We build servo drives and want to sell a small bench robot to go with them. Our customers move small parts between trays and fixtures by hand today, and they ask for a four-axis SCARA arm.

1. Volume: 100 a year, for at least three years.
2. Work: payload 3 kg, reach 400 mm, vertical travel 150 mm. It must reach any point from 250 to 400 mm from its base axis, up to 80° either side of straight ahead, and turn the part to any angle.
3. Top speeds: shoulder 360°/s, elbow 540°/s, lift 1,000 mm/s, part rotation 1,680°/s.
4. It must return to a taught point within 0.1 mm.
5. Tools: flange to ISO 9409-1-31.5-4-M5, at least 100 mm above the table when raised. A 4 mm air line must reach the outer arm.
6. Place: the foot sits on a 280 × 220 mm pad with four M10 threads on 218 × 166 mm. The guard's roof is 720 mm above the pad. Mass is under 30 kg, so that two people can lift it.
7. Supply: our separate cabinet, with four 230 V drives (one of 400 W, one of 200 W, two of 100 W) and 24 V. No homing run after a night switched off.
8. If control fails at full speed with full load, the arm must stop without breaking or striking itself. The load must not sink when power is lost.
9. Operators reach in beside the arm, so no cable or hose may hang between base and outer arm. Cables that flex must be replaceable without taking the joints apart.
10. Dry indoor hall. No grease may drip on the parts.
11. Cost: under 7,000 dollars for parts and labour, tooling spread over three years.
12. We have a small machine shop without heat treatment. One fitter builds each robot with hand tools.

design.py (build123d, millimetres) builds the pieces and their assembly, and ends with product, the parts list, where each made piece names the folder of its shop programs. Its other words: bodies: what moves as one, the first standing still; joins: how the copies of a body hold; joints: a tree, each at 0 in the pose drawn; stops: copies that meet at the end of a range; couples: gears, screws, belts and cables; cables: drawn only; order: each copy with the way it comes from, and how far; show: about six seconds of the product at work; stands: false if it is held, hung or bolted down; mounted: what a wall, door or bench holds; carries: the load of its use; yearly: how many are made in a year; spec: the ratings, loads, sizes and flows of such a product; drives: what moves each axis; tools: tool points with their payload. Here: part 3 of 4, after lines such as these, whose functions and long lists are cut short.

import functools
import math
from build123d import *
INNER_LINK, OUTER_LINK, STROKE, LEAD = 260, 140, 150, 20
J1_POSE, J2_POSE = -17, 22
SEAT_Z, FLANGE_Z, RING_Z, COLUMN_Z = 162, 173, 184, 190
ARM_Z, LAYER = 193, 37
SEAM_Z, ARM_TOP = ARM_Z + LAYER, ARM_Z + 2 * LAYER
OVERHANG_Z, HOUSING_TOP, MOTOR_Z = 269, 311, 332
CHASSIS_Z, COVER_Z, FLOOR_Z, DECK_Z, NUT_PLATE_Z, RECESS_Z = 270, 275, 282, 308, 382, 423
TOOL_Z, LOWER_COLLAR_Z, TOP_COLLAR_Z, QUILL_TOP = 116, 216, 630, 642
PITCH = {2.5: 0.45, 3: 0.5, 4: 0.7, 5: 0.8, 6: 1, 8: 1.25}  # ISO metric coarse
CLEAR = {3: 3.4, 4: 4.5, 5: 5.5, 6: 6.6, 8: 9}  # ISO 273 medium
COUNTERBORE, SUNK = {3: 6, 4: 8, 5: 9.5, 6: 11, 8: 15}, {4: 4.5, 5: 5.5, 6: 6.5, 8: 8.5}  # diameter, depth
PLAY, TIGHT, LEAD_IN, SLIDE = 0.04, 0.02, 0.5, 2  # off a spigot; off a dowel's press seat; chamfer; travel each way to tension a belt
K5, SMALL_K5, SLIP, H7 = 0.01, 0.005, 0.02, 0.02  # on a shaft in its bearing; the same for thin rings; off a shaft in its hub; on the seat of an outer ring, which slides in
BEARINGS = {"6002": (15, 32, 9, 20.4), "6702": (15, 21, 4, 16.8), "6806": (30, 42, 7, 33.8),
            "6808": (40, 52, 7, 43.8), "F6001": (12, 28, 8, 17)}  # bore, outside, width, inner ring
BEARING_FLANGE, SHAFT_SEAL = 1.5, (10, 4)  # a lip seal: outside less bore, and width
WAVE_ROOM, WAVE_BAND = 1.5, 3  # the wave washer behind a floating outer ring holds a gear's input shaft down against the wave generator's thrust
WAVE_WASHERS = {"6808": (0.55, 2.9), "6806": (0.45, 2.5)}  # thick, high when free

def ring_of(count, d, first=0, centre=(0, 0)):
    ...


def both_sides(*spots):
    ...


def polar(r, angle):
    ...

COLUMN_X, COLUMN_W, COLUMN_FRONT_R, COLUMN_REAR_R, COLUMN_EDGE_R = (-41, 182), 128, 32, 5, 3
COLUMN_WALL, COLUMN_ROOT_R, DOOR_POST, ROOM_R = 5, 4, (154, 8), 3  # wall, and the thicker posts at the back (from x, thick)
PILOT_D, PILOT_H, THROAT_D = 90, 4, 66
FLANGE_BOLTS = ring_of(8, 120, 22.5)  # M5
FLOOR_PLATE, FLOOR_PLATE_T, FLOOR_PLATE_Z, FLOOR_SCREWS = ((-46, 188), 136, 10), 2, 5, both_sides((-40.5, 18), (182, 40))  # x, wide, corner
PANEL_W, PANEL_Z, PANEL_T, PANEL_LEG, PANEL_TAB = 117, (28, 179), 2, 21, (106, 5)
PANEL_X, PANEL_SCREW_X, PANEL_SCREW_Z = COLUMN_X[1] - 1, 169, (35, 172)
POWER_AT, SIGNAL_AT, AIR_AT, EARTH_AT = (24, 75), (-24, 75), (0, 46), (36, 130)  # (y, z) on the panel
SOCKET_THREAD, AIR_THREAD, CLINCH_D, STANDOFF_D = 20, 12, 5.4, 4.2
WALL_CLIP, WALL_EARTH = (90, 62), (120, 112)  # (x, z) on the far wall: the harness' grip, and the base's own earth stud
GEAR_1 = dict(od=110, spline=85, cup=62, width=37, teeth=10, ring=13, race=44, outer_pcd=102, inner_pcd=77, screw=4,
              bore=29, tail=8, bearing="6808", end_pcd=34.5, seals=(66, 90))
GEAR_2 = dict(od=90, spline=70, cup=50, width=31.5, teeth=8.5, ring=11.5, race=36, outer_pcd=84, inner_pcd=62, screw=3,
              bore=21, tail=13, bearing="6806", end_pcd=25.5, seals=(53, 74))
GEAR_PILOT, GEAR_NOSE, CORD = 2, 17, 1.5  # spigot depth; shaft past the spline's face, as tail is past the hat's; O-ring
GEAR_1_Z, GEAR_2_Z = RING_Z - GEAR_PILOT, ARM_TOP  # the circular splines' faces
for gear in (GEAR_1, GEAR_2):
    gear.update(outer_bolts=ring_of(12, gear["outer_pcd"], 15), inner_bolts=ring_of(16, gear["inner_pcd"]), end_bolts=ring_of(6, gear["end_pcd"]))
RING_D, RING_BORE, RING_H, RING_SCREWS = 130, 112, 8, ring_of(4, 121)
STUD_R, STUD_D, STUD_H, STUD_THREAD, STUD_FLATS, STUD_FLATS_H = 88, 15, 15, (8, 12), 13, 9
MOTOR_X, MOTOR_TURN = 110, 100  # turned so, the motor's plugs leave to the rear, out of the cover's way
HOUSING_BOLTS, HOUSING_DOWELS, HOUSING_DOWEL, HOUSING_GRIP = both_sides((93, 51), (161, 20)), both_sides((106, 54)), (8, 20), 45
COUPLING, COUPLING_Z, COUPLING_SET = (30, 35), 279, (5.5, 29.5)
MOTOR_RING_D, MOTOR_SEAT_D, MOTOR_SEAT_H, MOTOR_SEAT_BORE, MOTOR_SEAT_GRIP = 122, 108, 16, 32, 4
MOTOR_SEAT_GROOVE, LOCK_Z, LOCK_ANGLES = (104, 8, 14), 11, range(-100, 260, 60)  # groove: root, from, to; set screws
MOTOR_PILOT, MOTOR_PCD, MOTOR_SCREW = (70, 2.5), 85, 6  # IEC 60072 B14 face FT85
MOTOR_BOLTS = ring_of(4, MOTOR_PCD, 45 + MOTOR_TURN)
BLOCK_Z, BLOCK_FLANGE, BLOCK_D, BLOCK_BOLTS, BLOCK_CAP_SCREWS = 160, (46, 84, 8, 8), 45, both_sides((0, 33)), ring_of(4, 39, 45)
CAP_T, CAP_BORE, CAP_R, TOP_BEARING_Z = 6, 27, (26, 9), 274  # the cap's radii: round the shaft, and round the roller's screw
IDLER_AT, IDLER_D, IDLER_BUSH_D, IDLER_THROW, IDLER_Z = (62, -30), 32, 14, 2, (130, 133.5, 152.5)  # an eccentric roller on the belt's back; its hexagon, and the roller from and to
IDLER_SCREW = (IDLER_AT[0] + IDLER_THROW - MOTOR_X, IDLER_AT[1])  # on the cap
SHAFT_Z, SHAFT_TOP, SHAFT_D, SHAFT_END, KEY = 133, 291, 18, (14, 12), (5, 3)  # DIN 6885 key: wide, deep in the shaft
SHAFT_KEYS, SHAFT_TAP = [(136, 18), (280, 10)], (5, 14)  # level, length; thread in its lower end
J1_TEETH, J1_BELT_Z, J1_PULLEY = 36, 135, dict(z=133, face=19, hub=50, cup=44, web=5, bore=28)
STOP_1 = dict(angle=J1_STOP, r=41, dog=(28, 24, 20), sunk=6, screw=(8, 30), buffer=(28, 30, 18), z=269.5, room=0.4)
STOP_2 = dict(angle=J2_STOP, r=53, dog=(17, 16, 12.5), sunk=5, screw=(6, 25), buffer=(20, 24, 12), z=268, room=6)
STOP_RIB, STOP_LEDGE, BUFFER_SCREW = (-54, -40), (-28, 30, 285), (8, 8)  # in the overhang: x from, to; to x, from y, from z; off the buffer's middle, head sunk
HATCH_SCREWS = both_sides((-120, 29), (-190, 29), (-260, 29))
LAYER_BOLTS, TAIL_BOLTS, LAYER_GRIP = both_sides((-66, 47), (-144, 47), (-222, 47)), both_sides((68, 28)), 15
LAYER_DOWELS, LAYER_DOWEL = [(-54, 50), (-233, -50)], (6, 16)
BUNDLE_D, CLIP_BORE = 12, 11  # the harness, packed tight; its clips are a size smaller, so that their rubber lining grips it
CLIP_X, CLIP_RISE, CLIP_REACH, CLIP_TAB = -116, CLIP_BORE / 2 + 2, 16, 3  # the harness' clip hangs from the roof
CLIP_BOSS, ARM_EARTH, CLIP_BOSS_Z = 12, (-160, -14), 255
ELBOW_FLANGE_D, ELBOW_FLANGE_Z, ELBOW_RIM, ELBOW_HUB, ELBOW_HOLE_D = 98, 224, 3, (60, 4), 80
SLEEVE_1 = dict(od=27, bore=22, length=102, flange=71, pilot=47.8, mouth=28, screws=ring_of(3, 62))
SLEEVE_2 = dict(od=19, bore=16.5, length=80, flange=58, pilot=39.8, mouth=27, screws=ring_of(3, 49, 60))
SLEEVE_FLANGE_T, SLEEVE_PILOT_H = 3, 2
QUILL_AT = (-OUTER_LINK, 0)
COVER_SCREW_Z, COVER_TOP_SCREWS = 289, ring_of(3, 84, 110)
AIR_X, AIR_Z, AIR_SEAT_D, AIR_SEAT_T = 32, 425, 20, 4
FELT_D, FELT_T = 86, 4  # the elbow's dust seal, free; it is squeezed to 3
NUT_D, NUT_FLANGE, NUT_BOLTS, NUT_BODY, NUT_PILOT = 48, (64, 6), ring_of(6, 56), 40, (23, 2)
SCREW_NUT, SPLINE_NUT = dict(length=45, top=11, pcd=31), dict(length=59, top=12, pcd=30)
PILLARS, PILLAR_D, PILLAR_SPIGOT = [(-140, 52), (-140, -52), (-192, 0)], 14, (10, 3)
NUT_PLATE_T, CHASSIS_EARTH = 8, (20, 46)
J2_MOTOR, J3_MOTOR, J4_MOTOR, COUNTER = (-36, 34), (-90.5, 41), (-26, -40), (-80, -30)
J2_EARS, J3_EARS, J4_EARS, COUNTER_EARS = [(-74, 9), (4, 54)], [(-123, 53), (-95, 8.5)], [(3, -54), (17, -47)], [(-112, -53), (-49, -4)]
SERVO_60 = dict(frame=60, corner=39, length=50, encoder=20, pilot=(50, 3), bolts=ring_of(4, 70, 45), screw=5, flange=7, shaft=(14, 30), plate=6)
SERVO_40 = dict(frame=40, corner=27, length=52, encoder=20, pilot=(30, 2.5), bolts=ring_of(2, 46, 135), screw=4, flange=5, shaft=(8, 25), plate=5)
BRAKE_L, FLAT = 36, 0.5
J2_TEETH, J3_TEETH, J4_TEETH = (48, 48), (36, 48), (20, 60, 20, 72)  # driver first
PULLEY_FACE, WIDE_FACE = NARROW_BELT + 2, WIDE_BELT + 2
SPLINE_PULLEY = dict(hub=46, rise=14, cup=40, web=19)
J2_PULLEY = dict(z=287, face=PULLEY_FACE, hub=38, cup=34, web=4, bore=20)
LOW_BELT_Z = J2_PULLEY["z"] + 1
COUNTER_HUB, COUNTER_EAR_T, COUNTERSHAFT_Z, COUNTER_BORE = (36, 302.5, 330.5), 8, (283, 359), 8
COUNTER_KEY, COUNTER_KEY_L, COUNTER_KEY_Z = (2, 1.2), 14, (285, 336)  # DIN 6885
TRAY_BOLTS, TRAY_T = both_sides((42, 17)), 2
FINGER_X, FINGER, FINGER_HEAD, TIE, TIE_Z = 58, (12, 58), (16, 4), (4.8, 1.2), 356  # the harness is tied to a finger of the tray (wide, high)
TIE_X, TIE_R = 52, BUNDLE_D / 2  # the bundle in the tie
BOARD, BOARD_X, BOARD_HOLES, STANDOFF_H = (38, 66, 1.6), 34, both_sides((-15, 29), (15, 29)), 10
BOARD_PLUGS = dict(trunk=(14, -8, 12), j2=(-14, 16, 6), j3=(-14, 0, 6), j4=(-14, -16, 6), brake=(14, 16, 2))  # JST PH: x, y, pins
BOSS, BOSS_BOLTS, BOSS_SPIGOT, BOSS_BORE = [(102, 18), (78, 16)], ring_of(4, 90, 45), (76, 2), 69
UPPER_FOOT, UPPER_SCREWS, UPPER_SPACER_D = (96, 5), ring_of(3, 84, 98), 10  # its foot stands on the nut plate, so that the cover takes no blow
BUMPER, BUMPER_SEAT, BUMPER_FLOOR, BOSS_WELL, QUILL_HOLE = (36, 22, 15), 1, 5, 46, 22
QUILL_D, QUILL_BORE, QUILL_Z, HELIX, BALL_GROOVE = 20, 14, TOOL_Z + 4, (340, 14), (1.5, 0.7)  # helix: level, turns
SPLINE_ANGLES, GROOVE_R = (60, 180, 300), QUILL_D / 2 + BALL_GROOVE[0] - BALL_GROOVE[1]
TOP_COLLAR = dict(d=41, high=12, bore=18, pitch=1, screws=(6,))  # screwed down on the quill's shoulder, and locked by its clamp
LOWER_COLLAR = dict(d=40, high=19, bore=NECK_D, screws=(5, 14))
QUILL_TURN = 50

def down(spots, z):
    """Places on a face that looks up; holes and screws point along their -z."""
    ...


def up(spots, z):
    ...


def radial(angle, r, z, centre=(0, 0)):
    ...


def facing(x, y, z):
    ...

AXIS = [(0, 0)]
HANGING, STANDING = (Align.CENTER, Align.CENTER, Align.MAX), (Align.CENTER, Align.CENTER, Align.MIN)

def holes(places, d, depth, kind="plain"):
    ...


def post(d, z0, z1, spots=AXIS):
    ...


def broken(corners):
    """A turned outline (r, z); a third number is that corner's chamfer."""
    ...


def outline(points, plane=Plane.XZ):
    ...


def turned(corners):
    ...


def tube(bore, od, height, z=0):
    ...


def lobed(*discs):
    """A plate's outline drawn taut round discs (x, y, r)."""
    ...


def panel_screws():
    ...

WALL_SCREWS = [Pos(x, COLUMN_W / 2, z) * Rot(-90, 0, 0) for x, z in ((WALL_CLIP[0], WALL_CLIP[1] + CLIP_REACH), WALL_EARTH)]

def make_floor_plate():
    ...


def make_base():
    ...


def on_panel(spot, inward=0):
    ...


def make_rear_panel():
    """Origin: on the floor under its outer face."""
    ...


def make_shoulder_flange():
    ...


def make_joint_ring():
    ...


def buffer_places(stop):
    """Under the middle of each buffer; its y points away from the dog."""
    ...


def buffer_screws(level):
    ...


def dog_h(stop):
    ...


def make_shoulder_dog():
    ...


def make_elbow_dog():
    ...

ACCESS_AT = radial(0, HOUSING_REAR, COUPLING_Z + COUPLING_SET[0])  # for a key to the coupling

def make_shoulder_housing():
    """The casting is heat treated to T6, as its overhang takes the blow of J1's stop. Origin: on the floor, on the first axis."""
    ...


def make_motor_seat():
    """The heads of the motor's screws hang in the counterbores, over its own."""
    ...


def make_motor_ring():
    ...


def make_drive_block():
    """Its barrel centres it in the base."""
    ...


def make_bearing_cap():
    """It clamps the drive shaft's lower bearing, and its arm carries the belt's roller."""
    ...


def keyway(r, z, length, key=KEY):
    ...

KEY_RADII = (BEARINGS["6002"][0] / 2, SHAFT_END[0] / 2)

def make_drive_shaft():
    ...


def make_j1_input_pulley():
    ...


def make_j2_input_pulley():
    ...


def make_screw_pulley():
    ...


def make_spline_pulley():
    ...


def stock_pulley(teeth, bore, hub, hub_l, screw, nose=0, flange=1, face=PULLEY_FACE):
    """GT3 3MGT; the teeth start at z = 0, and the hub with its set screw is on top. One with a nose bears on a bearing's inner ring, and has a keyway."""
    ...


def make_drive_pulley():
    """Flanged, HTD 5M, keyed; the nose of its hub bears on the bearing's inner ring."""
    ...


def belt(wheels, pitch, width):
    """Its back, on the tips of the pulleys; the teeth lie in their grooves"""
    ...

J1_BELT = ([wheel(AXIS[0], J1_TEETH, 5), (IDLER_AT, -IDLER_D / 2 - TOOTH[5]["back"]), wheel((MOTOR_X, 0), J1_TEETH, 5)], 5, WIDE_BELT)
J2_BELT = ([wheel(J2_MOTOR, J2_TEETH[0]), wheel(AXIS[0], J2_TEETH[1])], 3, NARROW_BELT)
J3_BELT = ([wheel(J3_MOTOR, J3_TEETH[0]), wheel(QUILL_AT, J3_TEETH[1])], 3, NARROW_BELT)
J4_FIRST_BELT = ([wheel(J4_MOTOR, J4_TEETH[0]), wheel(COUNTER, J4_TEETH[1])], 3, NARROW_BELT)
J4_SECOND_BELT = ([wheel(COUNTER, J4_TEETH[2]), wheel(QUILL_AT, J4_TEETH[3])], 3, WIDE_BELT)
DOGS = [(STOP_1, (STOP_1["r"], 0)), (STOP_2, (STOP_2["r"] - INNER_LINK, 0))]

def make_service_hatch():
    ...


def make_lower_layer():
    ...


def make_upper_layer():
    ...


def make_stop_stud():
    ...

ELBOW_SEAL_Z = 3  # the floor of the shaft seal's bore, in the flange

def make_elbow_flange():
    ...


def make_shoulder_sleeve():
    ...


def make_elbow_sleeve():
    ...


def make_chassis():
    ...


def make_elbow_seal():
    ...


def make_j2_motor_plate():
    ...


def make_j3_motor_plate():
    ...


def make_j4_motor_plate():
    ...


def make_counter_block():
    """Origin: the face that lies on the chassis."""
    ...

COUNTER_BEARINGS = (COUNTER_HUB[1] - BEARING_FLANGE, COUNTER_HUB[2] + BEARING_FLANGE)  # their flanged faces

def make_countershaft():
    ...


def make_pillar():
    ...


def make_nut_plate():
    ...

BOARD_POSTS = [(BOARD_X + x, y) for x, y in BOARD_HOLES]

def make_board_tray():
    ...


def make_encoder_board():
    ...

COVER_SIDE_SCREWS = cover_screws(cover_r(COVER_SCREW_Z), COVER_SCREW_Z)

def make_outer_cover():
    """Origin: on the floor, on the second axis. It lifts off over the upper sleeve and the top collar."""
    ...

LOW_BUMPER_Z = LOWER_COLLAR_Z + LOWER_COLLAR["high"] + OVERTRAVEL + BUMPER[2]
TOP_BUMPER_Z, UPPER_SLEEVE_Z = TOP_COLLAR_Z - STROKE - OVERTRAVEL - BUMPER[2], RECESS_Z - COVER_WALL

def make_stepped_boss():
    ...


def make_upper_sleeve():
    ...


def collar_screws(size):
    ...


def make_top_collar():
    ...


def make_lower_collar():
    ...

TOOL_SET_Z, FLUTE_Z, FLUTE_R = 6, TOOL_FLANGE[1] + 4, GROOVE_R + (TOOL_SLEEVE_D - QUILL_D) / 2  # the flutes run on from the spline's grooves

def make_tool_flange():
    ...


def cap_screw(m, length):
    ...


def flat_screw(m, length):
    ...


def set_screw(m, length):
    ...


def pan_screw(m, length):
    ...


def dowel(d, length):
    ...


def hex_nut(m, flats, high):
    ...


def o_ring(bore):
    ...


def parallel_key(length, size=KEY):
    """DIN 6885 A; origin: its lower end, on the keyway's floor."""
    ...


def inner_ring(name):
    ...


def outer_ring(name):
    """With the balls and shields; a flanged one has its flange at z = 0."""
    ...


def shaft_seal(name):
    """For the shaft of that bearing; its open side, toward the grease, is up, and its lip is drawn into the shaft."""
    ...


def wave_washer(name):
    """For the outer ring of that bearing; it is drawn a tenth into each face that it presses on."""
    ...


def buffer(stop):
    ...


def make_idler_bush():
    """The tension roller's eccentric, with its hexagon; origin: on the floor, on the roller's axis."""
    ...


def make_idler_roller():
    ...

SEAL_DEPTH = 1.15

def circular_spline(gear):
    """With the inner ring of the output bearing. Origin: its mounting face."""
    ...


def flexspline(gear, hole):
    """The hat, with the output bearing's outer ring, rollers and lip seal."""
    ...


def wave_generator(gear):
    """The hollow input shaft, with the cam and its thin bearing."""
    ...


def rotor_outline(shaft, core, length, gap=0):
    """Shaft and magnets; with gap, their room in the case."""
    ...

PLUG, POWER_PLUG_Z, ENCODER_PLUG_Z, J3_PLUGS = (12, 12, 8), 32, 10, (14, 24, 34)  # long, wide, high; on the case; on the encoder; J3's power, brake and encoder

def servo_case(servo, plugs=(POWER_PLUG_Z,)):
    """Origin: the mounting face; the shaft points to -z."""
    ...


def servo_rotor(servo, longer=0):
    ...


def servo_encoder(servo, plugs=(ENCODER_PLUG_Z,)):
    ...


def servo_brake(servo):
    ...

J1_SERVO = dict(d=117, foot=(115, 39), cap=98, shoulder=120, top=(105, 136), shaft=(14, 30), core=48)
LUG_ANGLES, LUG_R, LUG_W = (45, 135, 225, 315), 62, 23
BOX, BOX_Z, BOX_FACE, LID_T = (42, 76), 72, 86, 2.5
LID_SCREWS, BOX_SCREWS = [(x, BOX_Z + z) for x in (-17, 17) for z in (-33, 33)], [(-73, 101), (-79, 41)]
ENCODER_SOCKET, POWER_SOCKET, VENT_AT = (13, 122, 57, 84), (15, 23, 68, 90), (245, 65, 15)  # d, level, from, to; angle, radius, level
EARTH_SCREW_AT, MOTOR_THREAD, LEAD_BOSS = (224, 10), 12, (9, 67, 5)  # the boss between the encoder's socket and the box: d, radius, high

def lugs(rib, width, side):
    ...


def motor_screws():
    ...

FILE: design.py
def make_j1_motor():
    r, (foot, step), cap = J1_SERVO["d"] / 2, J1_SERVO["foot"], J1_SERVO["cap"]
    room = turned(rotor_outline(J1_SERVO["shaft"], J1_SERVO["core"], cap, 0.04))
    ribs = [lugs(0, LUG_W, [(r - 1, step), (LUG_R - 1, step + 2), (LUG_R - 1, step + 23), (r + 1, step + 25), (r + 1, cap)]),
            lugs(1, 9, [(r - 1, step + 2), (LUG_R - 0.5, step + 4), (LUG_R - 0.5, step + 19), (r + 1, step + 22), (r + 1, cap)])]
    with BuildPart() as case:
        revolve(outline(broken([(0, -MOTOR_PILOT[1]), ((MOTOR_PILOT[0] - PLAY) / 2, -MOTOR_PILOT[1], LEAD_IN), ((MOTOR_PILOT[0] - PLAY) / 2, 0), (foot / 2, 0, LEAD_IN),
                                (foot / 2, step), (r, step, LEAD_IN), (r, cap, LEAD_IN), (0, cap)])), Axis.Z)
        add(ribs)
        with BuildSketch(Plane.XZ.offset(BOX_FACE)):
            with Locations((0, BOX_Z)):
                RectangleRounded(*BOX, 3)
        extrude(amount=-(BOX_FACE - r - 0.5))
        with BuildSketch(Plane.XZ.offset(r + 1)):
            with Locations((0, (BOX_Z - BOX[1] / 2 + cap - 1) / 2)):
                RectangleRounded(BOX[0], cap - 1 - BOX_Z + BOX[1] / 2, 3)
        extrude(amount=-8)
        with Locations(facing(0, POWER_SOCKET[2], POWER_SOCKET[1])):
            Cylinder(POWER_SOCKET[0] / 2 + 2, 14, align=HANGING)
        with BuildSketch(Plane.XZ.offset(BOX_FACE - 6)):
            Polygon((10, 17), (BOX[0] / 2, 27), (BOX[0] / 2, 38), (10, 38), align=None)
        extrude(amount=-28)
        with Locations(radial(VENT_AT[0], VENT_AT[1] - 6, VENT_AT[2] + 6)):
            Cylinder(6, 4, align=HANGING)
        add(room, mode=Mode.SUBTRACT)
        with BuildSketch(Plane.XY.offset(15)):
            Circle(r - 8)
            Circle(r - 16, mode=Mode.SUBTRACT)
        extrude(amount=cap - 15, mode=Mode.SUBTRACT)
        holes([facing(0, BOX_FACE, BOX_Z)], BOX[0] - 8, 20)
        holes(up(ring_of(4, MOTOR_PCD, 45), 0), MOTOR_SCREW, MOTOR_THREAD)
        holes(motor_screws(), 2.5, 10)
        holes([radial(EARTH_SCREW_AT[0], foot / 2 + 1, EARTH_SCREW_AT[1])], 9, 2)
        holes([radial(EARTH_SCREW_AT[0], foot / 2, EARTH_SCREW_AT[1])], 3, 9)
    return case.part


def make_j1_encoder():
    """The motor's top cap, with the encoder in it."""
    r, cap, shoulder, (top, high) = J1_SERVO["d"] / 2, J1_SERVO["cap"], J1_SERVO["shoulder"], J1_SERVO["top"]
    side = [(LUG_R - 1, cap), (LUG_R, cap + 2), (LUG_R, shoulder + 1), (top / 2, high - 3)]
    ribs = [lugs(-0.7, LUG_W, side), lugs(0.8, 11, side)]
    with BuildPart() as cover:
        revolve(outline(broken([(0, cap + 20), (20, cap + 20), (20, cap), (r, cap, LEAD_IN), (r, shoulder), (top / 2 + 0.5, high, 2), (top / 2 - 7, high, 1),
                                (top / 2 - 7, high - 2), (0, high - 2)])), Axis.Z)
        add(ribs)
        with Locations(facing(0, ENCODER_SOCKET[2] + 4, ENCODER_SOCKET[1])):
            Cylinder(ENCODER_SOCKET[0] / 2 + 1.5, 10, align=HANGING)
        with Locations((0, -LEAD_BOSS[1], BOX_Z + BOX[1] / 2)):
            Cylinder(LEAD_BOSS[0] / 2, LEAD_BOSS[2], align=STANDING)
            Box(LEAD_BOSS[0], LEAD_BOSS[1] - r + 2, LEAD_BOSS[2], align=(Align.CENTER, Align.MIN, Align.MIN))
    return cover.part


def make_j1_rotor():
    d, out = J1_SERVO["shaft"]
    with BuildPart() as rotor:
        revolve(outline(broken(rotor_outline(J1_SERVO["shaft"], J1_SERVO["core"], J1_SERVO["cap"]))), Axis.Z)
        post(30, J1_SERVO["cap"] + 6, J1_SERVO["cap"] + 9)
        extrude(keyway(d / 2, 2 - out, 18), KEY[0])
    return rotor.part


def make_box_lid():
    with BuildPart() as lid:
        with BuildSketch():
            RectangleRounded(*BOX, 3)
        extrude(amount=LID_T)
        fillet(lid.edges().group_by(Axis.Z)[-1], 0.8)
        holes(down([(x, z - BOX_Z) for x, z in LID_SCREWS], LID_T), 2.9, LID_T)
    return lid.part


def round_socket(d, length):
    with BuildPart() as socket:
        revolve(outline(broken([(0, 0), (d / 2, 0), (d / 2, length * 0.55), (d / 2 - 1.2, length * 0.55), (d / 2 - 1.2, length * 0.7), (d / 2 - 0.3, length * 0.7),
                                (d / 2 - 0.3, length, 0.6), (d / 2 - 2.2, length), (d / 2 - 2.2, length / 2), (0, length / 2)])), Axis.Z)
        with BuildSketch(Plane.XY.offset(length * 0.15)):
            RegularPolygon(d / 2 + 0.2, 6, major_radius=False)
        extrude(amount=length * 0.3)
    return socket.part


def make_motor_vent():
    with BuildPart() as vent:
        revolve(outline(broken([(0, 0), (5.5, 0, 1), (5.5, 12), (6, 12), (6, 19, 1), (4.8, 19), (4.8, 29, 1), (1.5, 29), (1.5, 32, 0.6), (0, 32)])), Axis.Z)
        with BuildSketch(Plane.XY.offset(1)):
            RegularPolygon(6, 6, major_radius=False, rotation=30)
        extrude(amount=11)
    return vent.part


def make_coupling():
    """Jaw coupling, both hubs keyed; origin: its lower end."""
    (d, long), hub, spider = COUPLING, 11, 12.5
    with BuildPart() as coupling:
        revolve(outline(broken([(7, 0), (d / 2, 0, 0.5), (d / 2, hub), (d / 2 - 1, hub), (d / 2 - 1, long - hub), (d / 2, long - hub), (d / 2, long, 0.5),
                                (7, long), (7, long - spider), (5, long - spider), (5, spider), (7, spider)])), Axis.Z)
        Box(7 + 2.1, KEY[0], 2 * long, align=(Align.MIN, Align.CENTER, Align.CENTER), mode=Mode.SUBTRACT)
        holes([radial(180, d / 2, z) for z in COUPLING_SET], 4, d / 2)
    return coupling.part


def nut_housing():
    """The outer ring of a rotary nut's angular bearing; origin: under its flange."""
    (flange, t), r = NUT_FLANGE, NUT_BODY / 2 + 0.04
    with BuildPart() as ring:
        revolve(outline(broken([(r, -24), ((NUT_D - PLAY) / 2, -24, LEAD_IN), ((NUT_D - PLAY) / 2, 0), (flange / 2, 0), (flange / 2, t, LEAD_IN), (r, t),
                                (r, 2), (r - 2, 0), (r, -2), (r, -16), (r - 2, -18), (r, -20)])), Axis.Z)
        holes(down(NUT_BOLTS, t), CLEAR[4], t)
    return ring.part


def rotary_nut(nut, ball_rows=()):
    r, bore, top, (pilot, high) = NUT_BODY / 2, QUILL_D / 2 + 0.03, nut["top"], NUT_PILOT
    with BuildPart() as body:
        revolve(outline(broken([(bore, top - nut["length"]), (r, top - nut["length"], LEAD_IN), (r, -20), (r - 2, -18), (r, -16), (r, -2), (r - 2, 0), (r, 2),
                                (r, top, LEAD_IN), ((pilot - PLAY) / 2, top), ((pilot - PLAY) / 2, top + high, 0.3), (bore, top + high)])), Axis.Z)
        if ball_rows:
            post(2 * BALL_GROOVE[0] - 0.06, top - nut["length"] + 3, top - 3, [polar(GROOVE_R, angle) for angle in ball_rows])
        holes(down(ring_of(6, nut["pcd"]), top), 4, 8)
    return body.part

def make_quill():
    """Hollow ball screw spline shaft, right-handed, with a flat for the tool and a thread for the top collar; origin: its lower end."""
    length, r, shoulder, neck = QUILL_TOP - QUILL_Z, (QUILL_D - SLIP) / 2, TOP_COLLAR_Z - QUILL_Z, TOP_COLLAR["bore"] / 2
    path = Wire([Edge.make_helix(LEAD, LEAD, GROOVE_R)])
    with BuildPart() as turn:
        with BuildSketch(Plane.XZ):
            with Locations((GROOVE_R, 0)):
                Circle(BALL_GROOVE[0])
        sweep(path=path, is_frenet=True)
    with BuildPart() as shaft:
        revolve(outline(broken([(QUILL_BORE / 2, 0), (r, 0, LEAD_IN), (r, shoulder), (neck, shoulder), (neck, length, LEAD_IN), (QUILL_BORE / 2, length)])), Axis.Z)
        for k in range(HELIX[1]):
            add(Pos(0, 0, HELIX[0] - QUILL_Z + k * LEAD) * Rot(0, 0, SPLINE_ANGLES[0]) * turn.part, mode=Mode.SUBTRACT)
        holes(down([polar(GROOVE_R, angle) for angle in SPLINE_ANGLES], length), 2 * BALL_GROOVE[0] + 0.02, length)
        with Locations((QUILL_D / 2 - FLAT, 0, 0)):
            Box(2, QUILL_D, 16, align=(Align.MIN, Align.CENTER, Align.CENTER), mode=Mode.SUBTRACT)
    return shaft.part


def bulkhead(thread, flats, head, reach, bore):
    """A panel socket or air fitting; origin: the face on the panel, the thread behind it."""
    d, high = head
    with BuildPart() as fitting:
        revolve(outline(broken([(0, -reach), (thread / 2, -reach, 0.6), (thread / 2, 0), (d / 2, 4), (d / 2, high, 0.8), (bore / 2, high), (bore / 2, 2), (0, 2)])), Axis.Z)
        with BuildSketch():
            RegularPolygon(flats / 2, 6, major_radius=False)
            Circle(bore / 2, mode=Mode.SUBTRACT)
        extrude(amount=4.5)
        holes(up(AXIS, -reach), bore, 6 if bore > 5 else reach + 2)
    return fitting.part


def make_harness_clip():
    """Rubber-lined P-clip; origin: under the harness, which runs along x."""
    with BuildPart() as clip:
        with BuildSketch(Plane.YZ):
            with Locations((0, CLIP_RISE)):
                Circle(CLIP_RISE)
            Rectangle(CLIP_REACH + 6, CLIP_TAB, align=(Align.MIN, Align.MIN))
            with Locations((0, CLIP_RISE)):
                Circle(CLIP_BORE / 2, mode=Mode.SUBTRACT)
        extrude(amount=6, both=True)
        holes(up([(0, CLIP_REACH)], 0), CLEAR[4], CLIP_TAB)
    return clip.part


LUG_T, LUG_L = 0.8, 16


def make_earth_lug():
    """Ring terminal; its barrel runs along x."""
    with BuildPart() as lug:
        extrude(lobed((0, 0, 4), (LUG_L / 2, 0, 2)), LUG_T, dir=(0, 0, 1))
        with Locations(Pos(LUG_L, 0, 2) * Rot(0, 90, 0)):
            Cylinder(2.1, LUG_L / 2, align=HANGING)
        holes(up(AXIS, 0), 4.3, LUG_T)
    return lug.part


def make_cable_tie():
    """Round the harness and the tray's finger."""
    wide, thick = TIE
    round_these = [(TIE_X, 0, TIE_R), *[(x, y, 0.7) for x, y in both_sides((FINGER_X + TRAY_T - 0.5, FINGER[0] / 2 - 0.5))]]
    with BuildPart() as tie:
        extrude(lobed(*[(x, y, r + thick) for x, y, r in round_these]), wide, dir=(0, 0, 1))
        with Locations((TIE_X - TIE_R - 2, 0, 0)):
            Box(5, 6, wide, align=STANDING)
        extrude(lobed(*round_these), wide, dir=(0, 0, 1), mode=Mode.SUBTRACT)
    return tie.part


def board_plug(pins):
    """JST PH header with its keyed plug; the row runs along y."""
    with BuildPart() as plug:
        Box(4.5, 2 * pins + 1.9, 6, align=STANDING)
        Box(3.5, 2 * pins + 1, 8, align=STANDING)
    return plug.part


# ================================================================ where things stand
INNER = Rot(0, 0, J1_POSE)
OUTER = INNER * Pos(-INNER_LINK, 0, 0) * Rot(0, 0, J2_POSE)
ELBOW = INNER * Pos(-INNER_LINK, 0, 0)
NUTS = OUTER * Pos(*QUILL_AT, 0)
QUILL = NUTS * Rot(0, 0, QUILL_TURN)
DRIVE = Pos(MOTOR_X, 0, 0)
SHAFT = DRIVE * Rot(0, 0, 180)
FLIP = Rot(180, 0, 0)
WASHER = {4: (4.3, 9, 0.8), 6: (6.4, 12, 1.6)}
NUT_PLATE_TOP, J2_FACE, J4_FACE = NUT_PLATE_Z + NUT_PLATE_T, DECK_Z + SERVO_60["plate"], DECK_Z + SERVO_40["plate"]
GEAR_1_AT, GEAR_2_AT = Pos(0, 0, GEAR_1_Z), Pos(0, 0, GEAR_2_Z) * FLIP
J1_SERVO_AT = DRIVE * Pos(0, 0, MOTOR_Z) * Rot(0, 0, MOTOR_TURN)
J2_SERVO_AT, J4_SERVO_AT = OUTER * Pos(*J2_MOTOR, J2_FACE), OUTER * Pos(*J4_MOTOR, J4_FACE)
J3_SERVO_AT = OUTER * Pos(*J3_MOTOR, NUT_PLATE_TOP) * Rot(0, 0, -90) * FLIP
SPLINE_PULLEY_Z, SCREW_PULLEY_Z = DECK_Z + SPLINE_NUT["top"], NUT_PLATE_TOP + SCREW_NUT["top"]
PINION_Z = SPLINE_PULLEY_Z + SPLINE_PULLEY["rise"]
J2_PINION_AT = OUTER * Pos(*J2_MOTOR, J2_PULLEY["z"])
J3_PINION_AT = J3_SERVO_AT * Pos(0, 0, NUT_PLATE_TOP - SCREW_PULLEY_Z - PULLEY_FACE)
J4_PINION_AT = OUTER * Pos(*J4_MOTOR, LOW_BELT_Z)
COUNTER_WHEEL_AT = OUTER * Pos(*COUNTER, LOW_BELT_Z + PULLEY_FACE) * FLIP
COUNTER_PINION_AT = OUTER * Pos(*COUNTER, PINION_Z)
COUNTERSHAFT_AT = OUTER * Pos(*COUNTER, 0) * Rot(0, 0, 180)
J1_PULLEY_AT, J2_PULLEY_AT = GEAR_1_AT * Pos(0, 0, -GEAR_NOSE) * FLIP, OUTER * Pos(0, 0, GEAR_2_Z + GEAR_NOSE)
SLEEVE_1_AT, SLEEVE_2_AT = INNER * Pos(0, 0, SEAM_Z) * FLIP, ELBOW * Pos(0, 0, ELBOW_FLANGE_Z - ELBOW_HUB[1])
BOARD_Z = DECK_Z + STANDOFF_H
PINION_SCREWS = [J3_PINION_AT * radial(0, 7.5, PULLEY_FACE + 4.5), J4_PINION_AT * radial(0, 7.5, PULLEY_FACE + 4.5),
                 COUNTER_WHEEL_AT * radial(0, 8 - SLIP / 2, PULLEY_FACE + 2.5), COUNTER_PINION_AT * radial(0, 8 - SLIP / 2, WIDE_FACE + 4.5)]
J2_PINION_SCREW = J2_PINION_AT * radial(0, 12.5, PULLEY_FACE + 5)
COUPLING_SCREWS = [SHAFT * radial(180, SHAFT_END[0] / 2 + 6, COUPLING_Z + z) for z in COUPLING_SET]
LOCK_SCREWS = [DRIVE * radial(angle, MOTOR_SEAT_GROOVE[0] / 2 + 8, HOUSING_TOP + LOCK_Z) for angle in LOCK_ANGLES]
COVER_SCREWS = [OUTER * place for place in COVER_SIDE_SCREWS]
COLLAR_SCREWS = [QUILL * Pos(0, 0, z) * screw for z, size in ((TOP_COLLAR_Z, TOP_COLLAR), (LOWER_COLLAR_Z, LOWER_COLLAR)) for screw in collar_screws(size)]
TOOL_SCREW = QUILL * radial(0, QUILL_D / 2 - FLAT + 10, TOOL_Z + TOOL_SET_Z)
PLATE_SCREWS = down(J2_EARS, J2_FACE) + down(J4_EARS, J4_FACE) + down(COUNTER_EARS, DECK_Z + COUNTER_EAR_T)
J3_PLATE_SCREWS = down(J3_EARS, NUT_PLATE_TOP + SERVO_40["plate"])
PANEL_NUTS = [place * Pos(0, 0, (PANEL_W - COLUMN_W) / 2 - PANEL_T) * FLIP for place in panel_screws()] + [on_panel(EARTH_AT, PANEL_T) * FLIP]
# On the panel, in the inner arm, on the chassis and on the base; paint and anodising are masked under each.
EARTH_SEATS = [on_panel(EARTH_AT, PANEL_T + 2) * FLIP, INNER * Pos(*ARM_EARTH, CLIP_BOSS_Z) * FLIP, OUTER * Pos(*CHASSIS_EARTH, DECK_Z), WALL_SCREWS[1] * Pos(0, 0, -COLUMN_WALL) * FLIP]
EARTH_LUGS = [seat * Pos(0, 0, (k + 1) * LUG_T) * Rot(0, 0, angle) for seat, angles in zip(EARTH_SEATS, ((0, 60), (0,), (0,), (235, 290, 10))) for k, angle in enumerate(angles)]
EARTH_NUTS = [EARTH_LUGS[k] * Pos(0, 0, LUG_T) for k in (1, 6)]
WALL_CLIP_AT = Pos(WALL_CLIP[0], COLUMN_W / 2 - COLUMN_WALL, WALL_CLIP[1]) * Rot(90, 0, 0)
ROOF_CLIP_AT = INNER * Pos(CLIP_X, 0, CLIP_BOSS_Z) * Rot(0, 180, 0)
SHOULDER_DOG_AT, ELBOW_DOG_AT = (INNER * Pos(*spot, ARM_TOP - stop["sunk"]) for stop, spot in DOGS)
SEAL_Z = SEAL_DEPTH - CORD / 2


def placed(frame, places, part):
    return [frame * place * part for place in places]


def bearing_places(gear, at):
    return [at * Pos(0, 0, -BEARINGS[gear["bearing"]][2]), at * Pos(0, 0, gear["width"])]


def dog_screw(stop):
    return Pos(0, 0, dog_h(stop) - SUNK[stop["screw"][0]]) * cap_screw(*stop["screw"])


BEARINGS_6001 = [OUTER * Pos(*COUNTER, COUNTER_BEARINGS[0]), OUTER * Pos(*COUNTER, COUNTER_BEARINGS[1]) * FLIP]
HERE = Location()

if __name__ == "__main__":
    pillar, bumper, plug_6 = make_pillar(), tube(BUMPER[1], BUMPER[0], BUMPER[2]), board_plug(6)
    socket, air_fitting = bulkhead(SOCKET_THREAD, 24, (22, 20), 14, 16), bulkhead(AIR_THREAD, 16.5, (12, 11), 14, 4.2)
    assembly = Compound(children=[
        make_base(),  # Base-1
        Pos(PANEL_X, 0, 0) * make_rear_panel(),  # Rear panel-1
        *placed(HERE, PANEL_NUTS, turned([(2, -0.9), (2.7, -0.9), (2.7, 0), (3.95, 0), (3.95, 2), (2, 2)])),  # Clinch nut
        *placed(HERE, panel_screws(), flat_screw(4, 12)),  # Panel screw
        on_panel(EARTH_AT) * pan_screw(4, 12),  # Earth stud-1
        *placed(HERE, EARTH_SEATS, tube(4.3, 8, LUG_T)),  # Earth lock washer
        *placed(HERE, EARTH_LUGS, make_earth_lug()),  # Earth lug
        WALL_SCREWS[1] * flat_screw(4, 16),  # Base earth stud-1
        *placed(HERE, EARTH_NUTS, hex_nut(4, 7, 3.2)),  # Earth nut
        *placed(HERE, [EARTH_LUGS[k] * Pos(0, 0, LUG_T) for k in (2, 3)], tube(*WASHER[4])),  # Earth washer
        *placed(HERE, [EARTH_LUGS[k] * Pos(0, 0, LUG_T + WASHER[4][2]) for k in (2, 3)], cap_screw(4, 8)),  # Earth screw
        WALL_SCREWS[0] * flat_screw(4, 16),  # Wall screw-1
        WALL_CLIP_AT * Pos(0, CLIP_REACH, CLIP_TAB) * hex_nut(4, 7, 3.2),  # Wall nut-1
        Pos(0, 0, FLOOR_PLATE_Z - FLOOR_PLATE_T) * make_floor_plate(),  # Floor plate-1
        *placed(HERE, up(FLOOR_SCREWS, FLOOR_PLATE_Z - FLOOR_PLATE_T), pan_screw(3, 6)),  # Floor screw
        on_panel(POWER_AT) * socket,  # Power socket-1
        on_panel(SIGNAL_AT) * socket,  # Signal socket-1
        *placed(HERE, [on_panel(spot, PANEL_T + 4) for spot in (POWER_AT, SIGNAL_AT)], hex_nut(SOCKET_THREAD, 24, 4)),  # Socket nut
        *placed(HERE, [on_panel(AIR_AT), OUTER * Pos(AIR_X, 0, AIR_Z)], air_fitting),  # Air fitting
        *placed(HERE, [on_panel(AIR_AT, PANEL_T + 4), OUTER * Pos(AIR_X, 0, AIR_Z - AIR_SEAT_T - 4)], hex_nut(AIR_THREAD, 16, 4)),  # Fitting nut
        Pos(0, 0, FLANGE_Z) * make_shoulder_flange(),  # Shoulder flange-1
        *placed(HERE, down(FLANGE_BOLTS, RING_Z - SUNK[5]), cap_screw(5, 16)),  # Flange screw
        Pos(0, 0, RING_Z) * make_joint_ring(),  # Joint ring-1
        *placed(HERE, down(RING_SCREWS, RING_Z + RING_H), flat_screw(3, 12)),  # Ring screw
        GEAR_1_AT * circular_spline(GEAR_1),  # J1 circular spline-1
        INNER * GEAR_1_AT * flexspline(GEAR_1, 4),  # J1 flexspline-1
        GEAR_1_AT * wave_generator(GEAR_1),  # J1 wave generator-1
        GEAR_1_AT * Pos(0, 0, SEAL_Z) * o_ring(GEAR_1["seals"][0]),  # J1 spline seal-1
        GEAR_1_AT * Pos(0, 0, GEAR_1["width"] - SEAL_Z) * o_ring(GEAR_1["seals"][1]),  # J1 hat seal-1
        *placed(HERE, bearing_places(GEAR_1, GEAR_1_AT), inner_ring("6808")),  # J1 bearing inner ring
        *placed(HERE, bearing_places(GEAR_1, GEAR_1_AT), outer_ring("6808")),  # J1 bearing outer ring
        Pos(0, 0, FLANGE_Z - PILOT_H) * shaft_seal("6808"),  # J1 shaft seal-1
        INNER * GEAR_1_AT * Pos(0, 0, GEAR_1["width"] + BEARINGS["6808"][2]) * wave_washer("6808"),  # J1 wave washer-1
        *placed(HERE, up(GEAR_1["inner_bolts"], FLANGE_Z - PILOT_H + SUNK[4]), cap_screw(4, 16)),  # J1 spline screw
        J1_PULLEY_AT * make_j1_input_pulley(),  # J1 input pulley-1
        *placed(J1_PULLEY_AT, down(GEAR_1["end_bolts"], J1_PULLEY["web"]), cap_screw(3, 12)),  # J1 pulley screw
        Pos(0, 0, J1_BELT_Z) * belt(*J1_BELT),  # J1 belt-1
        DRIVE * Pos(0, 0, BLOCK_Z) * make_drive_block(),  # Drive block-1
        *placed(DRIVE, down(BLOCK_BOLTS, COLUMN_Z), tube(*WASHER[6])),  # Block washer
        *placed(DRIVE, down(BLOCK_BOLTS, COLUMN_Z + WASHER[6][2]), cap_screw(6, 20)),  # Block screw
        DRIVE * Pos(0, 0, BLOCK_Z) * inner_ring("6002"),  # Drive bearing inner ring-1
        DRIVE * Pos(0, 0, BLOCK_Z) * outer_ring("6002"),  # Drive bearing outer ring-1
        DRIVE * Pos(0, 0, TOP_BEARING_Z) * inner_ring("6702"),  # Top bearing inner ring-1
        DRIVE * Pos(0, 0, TOP_BEARING_Z) * outer_ring("6702"),  # Top bearing outer ring-1
        DRIVE * Pos(0, 0, BLOCK_Z - CAP_T) * make_bearing_cap(),  # Bearing cap-1
        *placed(DRIVE, up(BLOCK_CAP_SCREWS, BLOCK_Z - CAP_T), flat_screw(3, 12)),  # Cap screw
        Pos(*IDLER_AT) * make_idler_bush(),  # Roller bush-1
        Pos(*IDLER_AT) * make_idler_roller(),  # Tension roller-1
        *placed(DRIVE, up([IDLER_SCREW], IDLER_Z[0]), cap_screw(6, 30)),  # Roller screw
        SHAFT * Pos(0, 0, SHAFT_Z) * make_drive_shaft(),  # Drive shaft-1
        SHAFT * Pos(KEY_RADII[0] - KEY[1], 0, SHAFT_KEYS[0][0]) * parallel_key(SHAFT_KEYS[0][1]),  # Pulley key-1
        SHAFT * Pos(KEY_RADII[1] - KEY[1], 0, SHAFT_KEYS[1][0]) * parallel_key(SHAFT_KEYS[1][1]),  # Coupling key-1
        SHAFT * Pos(0, 0, J1_BELT_Z - 1) * make_drive_pulley(),  # J1 drive pulley-1
        DRIVE * Pos(0, 0, SHAFT_Z - 3.5) * tube(5.5, 22, 3),  # End washer-1
        *placed(DRIVE, up(AXIS, SHAFT_Z - 3.5), cap_screw(5, 16)),  # End screw
        SHAFT * Pos(0, 0, COUPLING_Z) * make_coupling(),  # Coupling-1
        *placed(HERE, COUPLING_SCREWS, set_screw(4, 6)),  # Coupling screw
        ACCESS_AT * Pos(0, 0, -0.5) * set_screw(8, 8),  # Access plug-1
        make_shoulder_housing(),  # Shoulder housing-1
        *placed(HERE, buffer_places(STOP_1), buffer(STOP_1)),  # Shoulder buffer
        *placed(HERE, buffer_screws(BUFFER_SCREW[1]), cap_screw(4, 16)),  # Buffer screw
        *placed(HERE, down(HOUSING_DOWELS, COLUMN_Z - HOUSING_DOWEL[1] / 2), dowel(*HOUSING_DOWEL)),  # Housing dowel
        *placed(HERE, down(HOUSING_BOLTS, COLUMN_Z + HOUSING_GRIP), cap_screw(6, 55)),  # Housing screw
        DRIVE * Pos(0, 0, HOUSING_TOP) * make_motor_seat(),  # Motor seat-1
        *placed(DRIVE, down(MOTOR_BOLTS, HOUSING_TOP + MOTOR_SEAT_GRIP), cap_screw(5, 12)),  # Seat screw
        DRIVE * Pos(0, 0, HOUSING_TOP) * make_motor_ring(),  # Motor ring-1
        *placed(HERE, LOCK_SCREWS, set_screw(5, 8)),  # Lock screw
        *placed(DRIVE, up(MOTOR_BOLTS, HOUSING_TOP + MOTOR_SEAT_H), cap_screw(MOTOR_SCREW, 16)),  # J1 motor screw
        J1_SERVO_AT * make_j1_motor(),  # J1 motor-1
        SHAFT * Pos(0, 0, MOTOR_Z) * make_j1_rotor(),  # J1 rotor-1
        J1_SERVO_AT * make_j1_encoder(),  # J1 encoder-1
        J1_SERVO_AT * facing(0, BOX_FACE, BOX_Z) * make_box_lid(),  # Terminal lid-1
        *placed(J1_SERVO_AT, motor_screws(), pan_screw(2.5, 8)),  # Terminal screw
        J1_SERVO_AT * radial(EARTH_SCREW_AT[0], J1_SERVO["foot"][0] / 2 - 1, EARTH_SCREW_AT[1]) * pan_screw(3, 6),  # Motor earth screw-1
        J1_SERVO_AT * facing(0, POWER_SOCKET[2], POWER_SOCKET[1]) * round_socket(POWER_SOCKET[0], POWER_SOCKET[3] - POWER_SOCKET[2]),  # J1 power socket-1
        J1_SERVO_AT * facing(0, ENCODER_SOCKET[2] + 4, ENCODER_SOCKET[1]) * round_socket(ENCODER_SOCKET[0], ENCODER_SOCKET[3] - ENCODER_SOCKET[2] - 4),  # J1 encoder socket-1
        J1_SERVO_AT * Rot(0, 0, VENT_AT[0]) * Pos(VENT_AT[1], 0, VENT_AT[2]) * make_motor_vent(),  # Motor vent-1
        INNER * Pos(0, 0, ARM_Z) * make_lower_layer(),  # Lower layer-1
        *placed(INNER, down(GEAR_1["outer_bolts"], SEAM_Z), cap_screw(4, 20)),  # Hub screw
        INNER * Pos(-STUD_R, 0, ARM_Z) * make_stop_stud(),  # Stop stud-1
        INNER * Pos(0, 0, ARM_Z) * make_service_hatch(),  # Service hatch-1
        *placed(INNER, up(HATCH_SCREWS, ARM_Z), flat_screw(3, 8)),  # Hatch screw
        SLEEVE_1_AT * make_shoulder_sleeve(),  # Shoulder sleeve-1
        SLEEVE_2_AT * make_elbow_sleeve(),  # Elbow sleeve-1
        *placed(HERE, [at * p for at, size in ((SLEEVE_1_AT, SLEEVE_1), (SLEEVE_2_AT, SLEEVE_2)) for p in up(size["screws"], -SLEEVE_FLANGE_T)], cap_screw(3, 8)),  # Sleeve screw
        *placed(HERE, [ROOF_CLIP_AT, WALL_CLIP_AT], make_harness_clip()),  # Harness clip
        ROOF_CLIP_AT * Pos(0, CLIP_REACH, CLIP_TAB) * cap_screw(4, 8),  # Clip screw-1
        ELBOW * Pos(0, 0, ELBOW_FLANGE_Z) * make_elbow_flange(),  # Elbow flange-1
        OUTER * GEAR_2_AT * circular_spline(GEAR_2),  # J2 circular spline-1
        ELBOW * GEAR_2_AT * flexspline(GEAR_2, CLEAR[3]),  # J2 flexspline-1
        OUTER * GEAR_2_AT * wave_generator(GEAR_2),  # J2 wave generator-1
        ELBOW * GEAR_2_AT * Pos(0, 0, SEAL_Z) * o_ring(GEAR_2["seals"][0]),  # J2 spline seal-1
        ELBOW * GEAR_2_AT * Pos(0, 0, GEAR_2["width"] - SEAL_Z) * o_ring(GEAR_2["seals"][1]),  # J2 hat seal-1
        *placed(ELBOW, bearing_places(GEAR_2, GEAR_2_AT), inner_ring("6806")),  # J2 bearing inner ring
        *placed(ELBOW, bearing_places(GEAR_2, GEAR_2_AT), outer_ring("6806")),  # J2 bearing outer ring
        ELBOW * Pos(0, 0, ELBOW_FLANGE_Z + ELBOW_SEAL_Z - SHAFT_SEAL[1]) * shaft_seal("6806"),  # J2 shaft seal-1
        OUTER * Pos(0, 0, GEAR_2_Z + BEARINGS["6806"][2]) * wave_washer("6806"),  # J2 wave washer-1
        *placed(ELBOW, down(GEAR_2["outer_bolts"], GEAR_2_Z - GEAR_2["ring"]), cap_screw(3, 40)),  # Elbow screw
        *placed(INNER, down(LAYER_DOWELS, SEAM_Z - LAYER_DOWEL[1] / 2), dowel(*LAYER_DOWEL)),  # Layer dowel
        INNER * Pos(0, 0, SEAM_Z) * make_upper_layer(),  # Upper layer-1
        *placed(INNER, up(LAYER_BOLTS, SEAM_Z - LAYER_GRIP) + down(TAIL_BOLTS, SEAM_Z + LAYER_GRIP), cap_screw(5, 25)),  # Layer screw
        SHOULDER_DOG_AT * make_shoulder_dog(),  # Shoulder dog-1
        SHOULDER_DOG_AT * dog_screw(STOP_1),  # Shoulder dog screw-1
        ELBOW_DOG_AT * make_elbow_dog(),  # Elbow dog-1
        ELBOW_DOG_AT * dog_screw(STOP_2),  # Elbow dog screw-1
        OUTER * Pos(0, 0, CHASSIS_Z) * make_chassis(),  # Chassis-1
        OUTER * Pos(0, 0, CHASSIS_Z - FELT_T) * make_elbow_seal(),  # Elbow seal-1
        *placed(OUTER, buffer_places(STOP_2), buffer(STOP_2)),  # Elbow buffer
        *placed(OUTER, down(GEAR_2["inner_bolts"], FLOOR_Z), cap_screw(3, 25)),  # J2 spline screw
        J2_PULLEY_AT * make_j2_input_pulley(),  # J2 input pulley-1
        *placed(J2_PULLEY_AT, down(GEAR_2["end_bolts"], J2_PULLEY["web"]), cap_screw(3, 10)),  # J2 pulley screw
        OUTER * Pos(*J2_MOTOR, DECK_Z) * make_j2_motor_plate(),  # J2 motor plate-1
        J2_SERVO_AT * servo_case(SERVO_60),  # J2 motor-1
        J2_SERVO_AT * servo_rotor(SERVO_60),  # J2 rotor-1
        J2_SERVO_AT * Pos(0, 0, SERVO_60["length"]) * servo_encoder(SERVO_60),  # J2 encoder-1
        *placed(J2_SERVO_AT, down(SERVO_60["bolts"], SERVO_60["flange"]), cap_screw(5, 12)),  # J2 motor screw
        J2_PINION_AT * stock_pulley(J2_TEETH[0], 14, 26, 8, 4),  # J2 motor pulley-1
        J2_PINION_SCREW * set_screw(4, 6),  # J2 set screw-1
        OUTER * Pos(0, 0, LOW_BELT_Z) * belt(*J2_BELT),  # J2 belt-1
        OUTER * Pos(*J4_MOTOR, DECK_Z) * make_j4_motor_plate(),  # J4 motor plate-1
        J4_SERVO_AT * servo_case(SERVO_40),  # J4 motor-1
        J4_SERVO_AT * servo_rotor(SERVO_40),  # J4 rotor-1
        J4_SERVO_AT * Pos(0, 0, SERVO_40["length"]) * servo_encoder(SERVO_40),  # J4 encoder-1
        J4_PINION_AT * stock_pulley(J4_TEETH[0], 8, 16, 7, 3),  # J4 motor pulley-1
        OUTER * Pos(0, 0, LOW_BELT_Z + 1) * belt(*J4_FIRST_BELT),  # J4 first belt-1
        OUTER * Pos(*COUNTER, DECK_Z) * make_counter_block(),  # Counter block-1
        COUNTERSHAFT_AT * Pos(0, 0, COUNTERSHAFT_Z[0]) * make_countershaft(),  # Countershaft-1
        *placed(COUNTERSHAFT_AT, [Pos(COUNTER_BORE / 2 - COUNTER_KEY[1], 0, z) for z in COUNTER_KEY_Z], parallel_key(COUNTER_KEY_L, COUNTER_KEY)),  # Counter key
        *placed(HERE, BEARINGS_6001, inner_ring("F6001")),  # Counter bearing inner ring
        *placed(HERE, BEARINGS_6001, outer_ring("F6001")),  # Counter bearing outer ring
        COUNTER_WHEEL_AT * stock_pulley(J4_TEETH[1], COUNTER_BORE, 16, 5, 3, nose=2, flange=0),  # Counter wheel-1
        COUNTER_PINION_AT * stock_pulley(J4_TEETH[2], COUNTER_BORE, 16, 7, 3, nose=1, face=WIDE_FACE),  # Counter pinion-1
        OUTER * Pos(0, 0, PINION_Z + 1) * belt(*J4_SECOND_BELT),  # J4 second belt-1
        *placed(OUTER, PLATE_SCREWS + J3_PLATE_SCREWS, tube(*WASHER[4])),  # Plate washer
        *placed(OUTER, [p * Pos(0, 0, WASHER[4][2]) for p in PLATE_SCREWS], cap_screw(4, 16)),  # Plate screw
        NUTS * Pos(0, 0, DECK_Z) * nut_housing(),  # Spline nut housing-1
        QUILL * Pos(0, 0, DECK_Z) * rotary_nut(SPLINE_NUT, SPLINE_ANGLES),  # Spline nut-1
        *placed(NUTS, down(NUT_BOLTS, DECK_Z + NUT_FLANGE[1]), cap_screw(4, 16)),  # Spline housing screw
        QUILL * Pos(0, 0, SPLINE_PULLEY_Z) * make_spline_pulley(),  # Spline pulley-1
        *placed(QUILL, down(ring_of(6, SPLINE_NUT["pcd"]), SPLINE_PULLEY_Z + SPLINE_PULLEY["web"]), cap_screw(4, 25)),  # Spline pulley screw
        *placed(OUTER, down(PILLARS, DECK_Z), pillar),  # Pillar

        OUTER * Pos(0, 0, NUT_PLATE_Z) * make_nut_plate(),  # Nut plate-1
        *placed(OUTER, down(PILLARS, NUT_PLATE_TOP), cap_screw(6, 100)),  # Pillar screw
        NUTS * Pos(0, 0, NUT_PLATE_TOP) * nut_housing(),  # Screw nut housing-1
        NUTS * Pos(0, 0, NUT_PLATE_TOP) * rotary_nut(SCREW_NUT),  # Screw nut-1
        *placed(NUTS, down(NUT_BOLTS, NUT_PLATE_TOP + NUT_FLANGE[1]), cap_screw(4, 12)),  # Screw housing screw
        NUTS * Pos(0, 0, SCREW_PULLEY_Z) * make_screw_pulley(),  # Screw pulley-1
        *placed(NUTS, down(ring_of(6, SCREW_NUT["pcd"]), SCREW_PULLEY_Z + PULLEY_FACE), cap_screw(4, 16)),  # Screw pulley screw
        OUTER * Pos(*J3_MOTOR, NUT_PLATE_TOP) * make_j3_motor_plate(),  # J3 motor plate-1
        *placed(OUTER, [p * Pos(0, 0, WASHER[4][2]) for p in J3_PLATE_SCREWS], cap_screw(4, 12)),  # J3 plate screw
        J3_SERVO_AT * servo_case(SERVO_40, J3_PLUGS),  # J3 motor-1
        J3_SERVO_AT * servo_rotor(SERVO_40, BRAKE_L),  # J3 rotor-1
        J3_SERVO_AT * Pos(0, 0, SERVO_40["length"]) * servo_brake(SERVO_40),  # J3 brake-1
        J3_SERVO_AT * Pos(0, 0, SERVO_40["length"] + BRAKE_L) * servo_encoder(SERVO_40, ()),  # J3 encoder-1
        *placed(HERE, [at * p for at in (J3_SERVO_AT, J4_SERVO_AT) for p in down(SERVO_40["bolts"], SERVO_40["flange"])], cap_screw(4, 10)),  # Small motor screw
        J3_PINION_AT * stock_pulley(J3_TEETH[0], 8, 16, 7, 3),  # J3 motor pulley-1
        *placed(HERE, PINION_SCREWS, set_screw(3, 4)),  # Pulley set screw
        OUTER * Pos(0, 0, SCREW_PULLEY_Z + 1) * belt(*J3_BELT),  # J3 belt-1
        OUTER * Pos(0, 0, DECK_Z) * make_board_tray(),  # Board tray-1
        *placed(OUTER, down(TRAY_BOLTS, DECK_Z + TRAY_T), cap_screw(4, 12)),  # Tray screw
        *placed(OUTER, down(BOARD_POSTS, DECK_Z), tube(3, STANDOFF_D, STANDOFF_H)),  # Standoff
        OUTER * Pos(0, 0, TIE_Z) * make_cable_tie(),  # Cable tie-1
        OUTER * Pos(BOARD_X, 0, BOARD_Z) * make_encoder_board(),  # Encoder board-1
        *placed(OUTER, down(BOARD_POSTS, BOARD_Z + BOARD[2]), pan_screw(3, 6)),  # Board screw
        OUTER * Pos(BOARD_X, 0, BOARD_Z + BOARD[2]) * Pos(*BOARD_PLUGS["trunk"][:2]) * board_plug(12),  # Trunk plug-1
        *placed(OUTER * Pos(BOARD_X, 0, BOARD_Z + BOARD[2]), [Pos(*BOARD_PLUGS[axis][:2]) for axis in ("j2", "j3", "j4")], plug_6),  # Encoder plug
        OUTER * Pos(BOARD_X, 0, BOARD_Z + BOARD[2]) * Pos(*BOARD_PLUGS["brake"][:2]) * board_plug(2),  # Brake plug-1
        OUTER * make_outer_cover(),  # Outer cover-1
        *placed(NUTS, down(COVER_TOP_SCREWS, RECESS_Z), flat_screw(4, 8)),  # Cover top screw
        *placed(HERE, COVER_SCREWS, flat_screw(3, 8)),  # Cover side screw
        NUTS * Pos(0, 0, UPPER_SLEEVE_Z) * make_upper_sleeve(),  # Upper sleeve-1
        *placed(NUTS, down(UPPER_SCREWS, NUT_PLATE_TOP), tube(4.3, UPPER_SPACER_D, UPPER_SLEEVE_Z - UPPER_FOOT[1] - NUT_PLATE_TOP)),  # Sleeve spacer
        *placed(NUTS, down(UPPER_SCREWS, UPPER_SLEEVE_Z), flat_screw(4, 35)),  # Upper sleeve screw
        NUTS * Pos(0, 0, CHASSIS_Z) * make_stepped_boss(),  # Stepped boss-1
        *placed(NUTS, up(BOSS_BOLTS, CHASSIS_Z - BOSS[0][1] + 5), cap_screw(4, 20)),  # Boss screw
        *placed(NUTS, [Pos(0, 0, TOP_BUMPER_Z), Pos(0, 0, LOW_BUMPER_Z - BUMPER[2])], bumper),  # Quill bumper
        QUILL * Pos(0, 0, QUILL_Z) * make_quill(),  # Quill-1
        QUILL * Pos(0, 0, TOP_COLLAR_Z) * make_top_collar(),  # Top collar-1
        QUILL * Pos(0, 0, LOWER_COLLAR_Z) * make_lower_collar(),  # Lower collar-1
        *placed(HERE, COLLAR_SCREWS, cap_screw(4, 12)),  # Collar screw
        QUILL * Pos(0, 0, TOOL_Z) * make_tool_flange(),  # Tool flange-1
        TOOL_SCREW * set_screw(4, 10),  # Tool set screw-1
    ])


# ================================================================ product
def point(frame, x=0, y=0, z=0):
    return [round(v, 3) for v in (frame * Pos(x, y, z)).position]


def way(frame, x=0, y=0, z=1):
    return [round(v, 4) for v in (frame * Pos(x, y, z)).position - frame.position]


def copies(name, last=1, first=1):
    return [f"{name}-{k}" for k in range(first, last + 1)]


def one(*names):
    return [f"{name}-1" for name in names]


def made(folder, material, finish, **more):
    return dict(folder=folder, material=material, finish=finish, **more)


def bought(name, finish, material, grams, threads=(), **more):
    return dict(bought=name, finish=finish, material=material, grams=grams, **({"threads": list(threads)} if threads else {}), **more)


def thread(place, d, length, male=False, pitch=None):
    return {"male": male, "d": d, "pitch": pitch or PITCH[d], "from": point(place), "to": point(place, z=-length)}


def threads(places, d, length):
    return [thread(place, d, length) for place in places]


def wave_unit(name, newtons, grams):
    thick, free = WAVE_WASHERS[name]
    return bought(f"wave spring washer for a {BEARINGS[name][1]} bore, {WAVE_BAND} x {thick}, 4 waves, {free} high when free, {newtons} N at {WAVE_ROOM}", "steel", "steel", grams, flexible=True)


def pulley_unit(teeth, bore, hub, level, screw, grams, face=PULLEY_FACE, keyed=False):
    return bought(f"timing pulley GT3 3MGT, {teeth} teeth, {face - 2} wide, bore {bore}" + " with keyway" * keyed, "aluminium", "aluminium", grams,
                  [thread(radial(0, hub / 2, face + level), screw, (hub - bore) / 2)])


ALU, CAST, SILVER, BLUE = "aluminium 6061-T6", "aluminium A356", "#c6c8cb paint", "#0a47a8 paint"
GEAR_1_NAME = "strain wave gear reducer, hat type, hollow shaft, size 25, ratio 50, with roller bearing"
GEAR_2_NAME = "strain wave gear reducer, hat type, hollow shaft, size 20, ratio 50, with roller bearing"
J1_NAME = "AC servo motor 230 V 400 W 1.27 N m, B14 face, with thermal protector and battery-less multi-turn absolute encoder"
J2_NAME = "AC servo motor 230 V 200 W 0.64 N m, 60 frame, 17-bit absolute encoder"
J3_NAME = "AC servo motor 230 V 100 W 0.32 N m, 40 frame, 24 V brake, 17-bit absolute encoder"
J4_NAME = "AC servo motor 230 V 100 W 0.32 N m, 40 frame, 17-bit absolute encoder"
SCREW_NAME, SPLINE_NAME = "ball screw spline shaft 20 x 20 with rotary nut", "rotary ball spline nut 20"
ROLLER_NAME = "belt tension roller 32 x 19 on two sealed bearings, with eccentric bush for M6"
STANDARD = {
    "ISO4762 M3x8": ["Sleeve screw"], "ISO4762 M3x10": ["J2 pulley screw"], "ISO4762 M3x12": ["J1 pulley screw"],
    "ISO4762 M3x25": ["J2 spline screw"], "ISO4762 M3x40": ["Elbow screw"], "ISO4762 M4x8": ["Clip screw", "Earth screw"], "ISO4762 M4x10": ["Small motor screw"],
    "ISO4762 M4x12": ["Screw housing screw", "J3 plate screw", "Tray screw", "Collar screw"], "ISO4762 M4x20": ["Hub screw", "Boss screw"],
    "ISO4762 M4x16": ["J1 spline screw", "Plate screw", "Spline housing screw", "Screw pulley screw", "Buffer screw"], "ISO4762 M4x25": ["Spline pulley screw"],
    "ISO4762 M5x12": ["Seat screw", "J2 motor screw"], "ISO4762 M5x16": ["Flange screw", "End screw"], "ISO4762 M5x25": ["Layer screw"],
    "ISO4762 M6x16": ["J1 motor screw"], "ISO4762 M6x20": ["Block screw"], "ISO4762 M6x25": ["Elbow dog screw"], "ISO4762 M6x30": ["Roller screw"],
    "ISO4762 M6x55": ["Housing screw"], "ISO4762 M6x100": ["Pillar screw"], "ISO4762 M8x30": ["Shoulder dog screw"],
    "ISO10642 M3x8": ["Cover side screw", "Hatch screw"], "ISO10642 M3x12": ["Ring screw", "Cap screw"], "ISO10642 M4x8": ["Cover top screw"], "ISO10642 M4x12": ["Panel screw"],
    "ISO10642 M4x35": ["Upper sleeve screw"], "ISO7045 M2.5x8": ["Terminal screw"], "ISO7045 M3x6": ["Board screw", "Motor earth screw", "Floor screw"],
    "ISO7045 M4x12": ["Earth stud"], "ISO10642 M4x16": ["Wall screw", "Base earth stud"], "ISO4032 M4": ["Earth nut", "Wall nut"],
    "ISO4026 M3x4": ["Pulley set screw"], "ISO4026 M4x6": ["Coupling screw", "J2 set screw"], "ISO4026 M4x10": ["Tool set screw"], "ISO4026 M5x8": ["Lock screw"],
    "ISO4026 M8x8": ["Access plug"],
    "ISO7089 M4": ["Plate washer", "Earth washer"], "ISO7089 M6": ["Block washer"], "ISO2338 6x16": ["Layer dowel"], "ISO2338 8x20": ["Housing dowel"],
    "CLINCH M4": ["Clinch nut"], "STANDOFF M3x10": ["Standoff"], "ORING 66x1.5": ["J1 spline seal"], "ORING 90x1.5": ["J1 hat seal"],
    "ORING 53x1.5": ["J2 spline seal"], "ORING 74x1.5": ["J2 hat seal"], "BEARING 6002": ["Drive bearing inner ring", "Drive bearing outer ring"]}

PIECES = {
    "Base": made("base", CAST, SILVER),
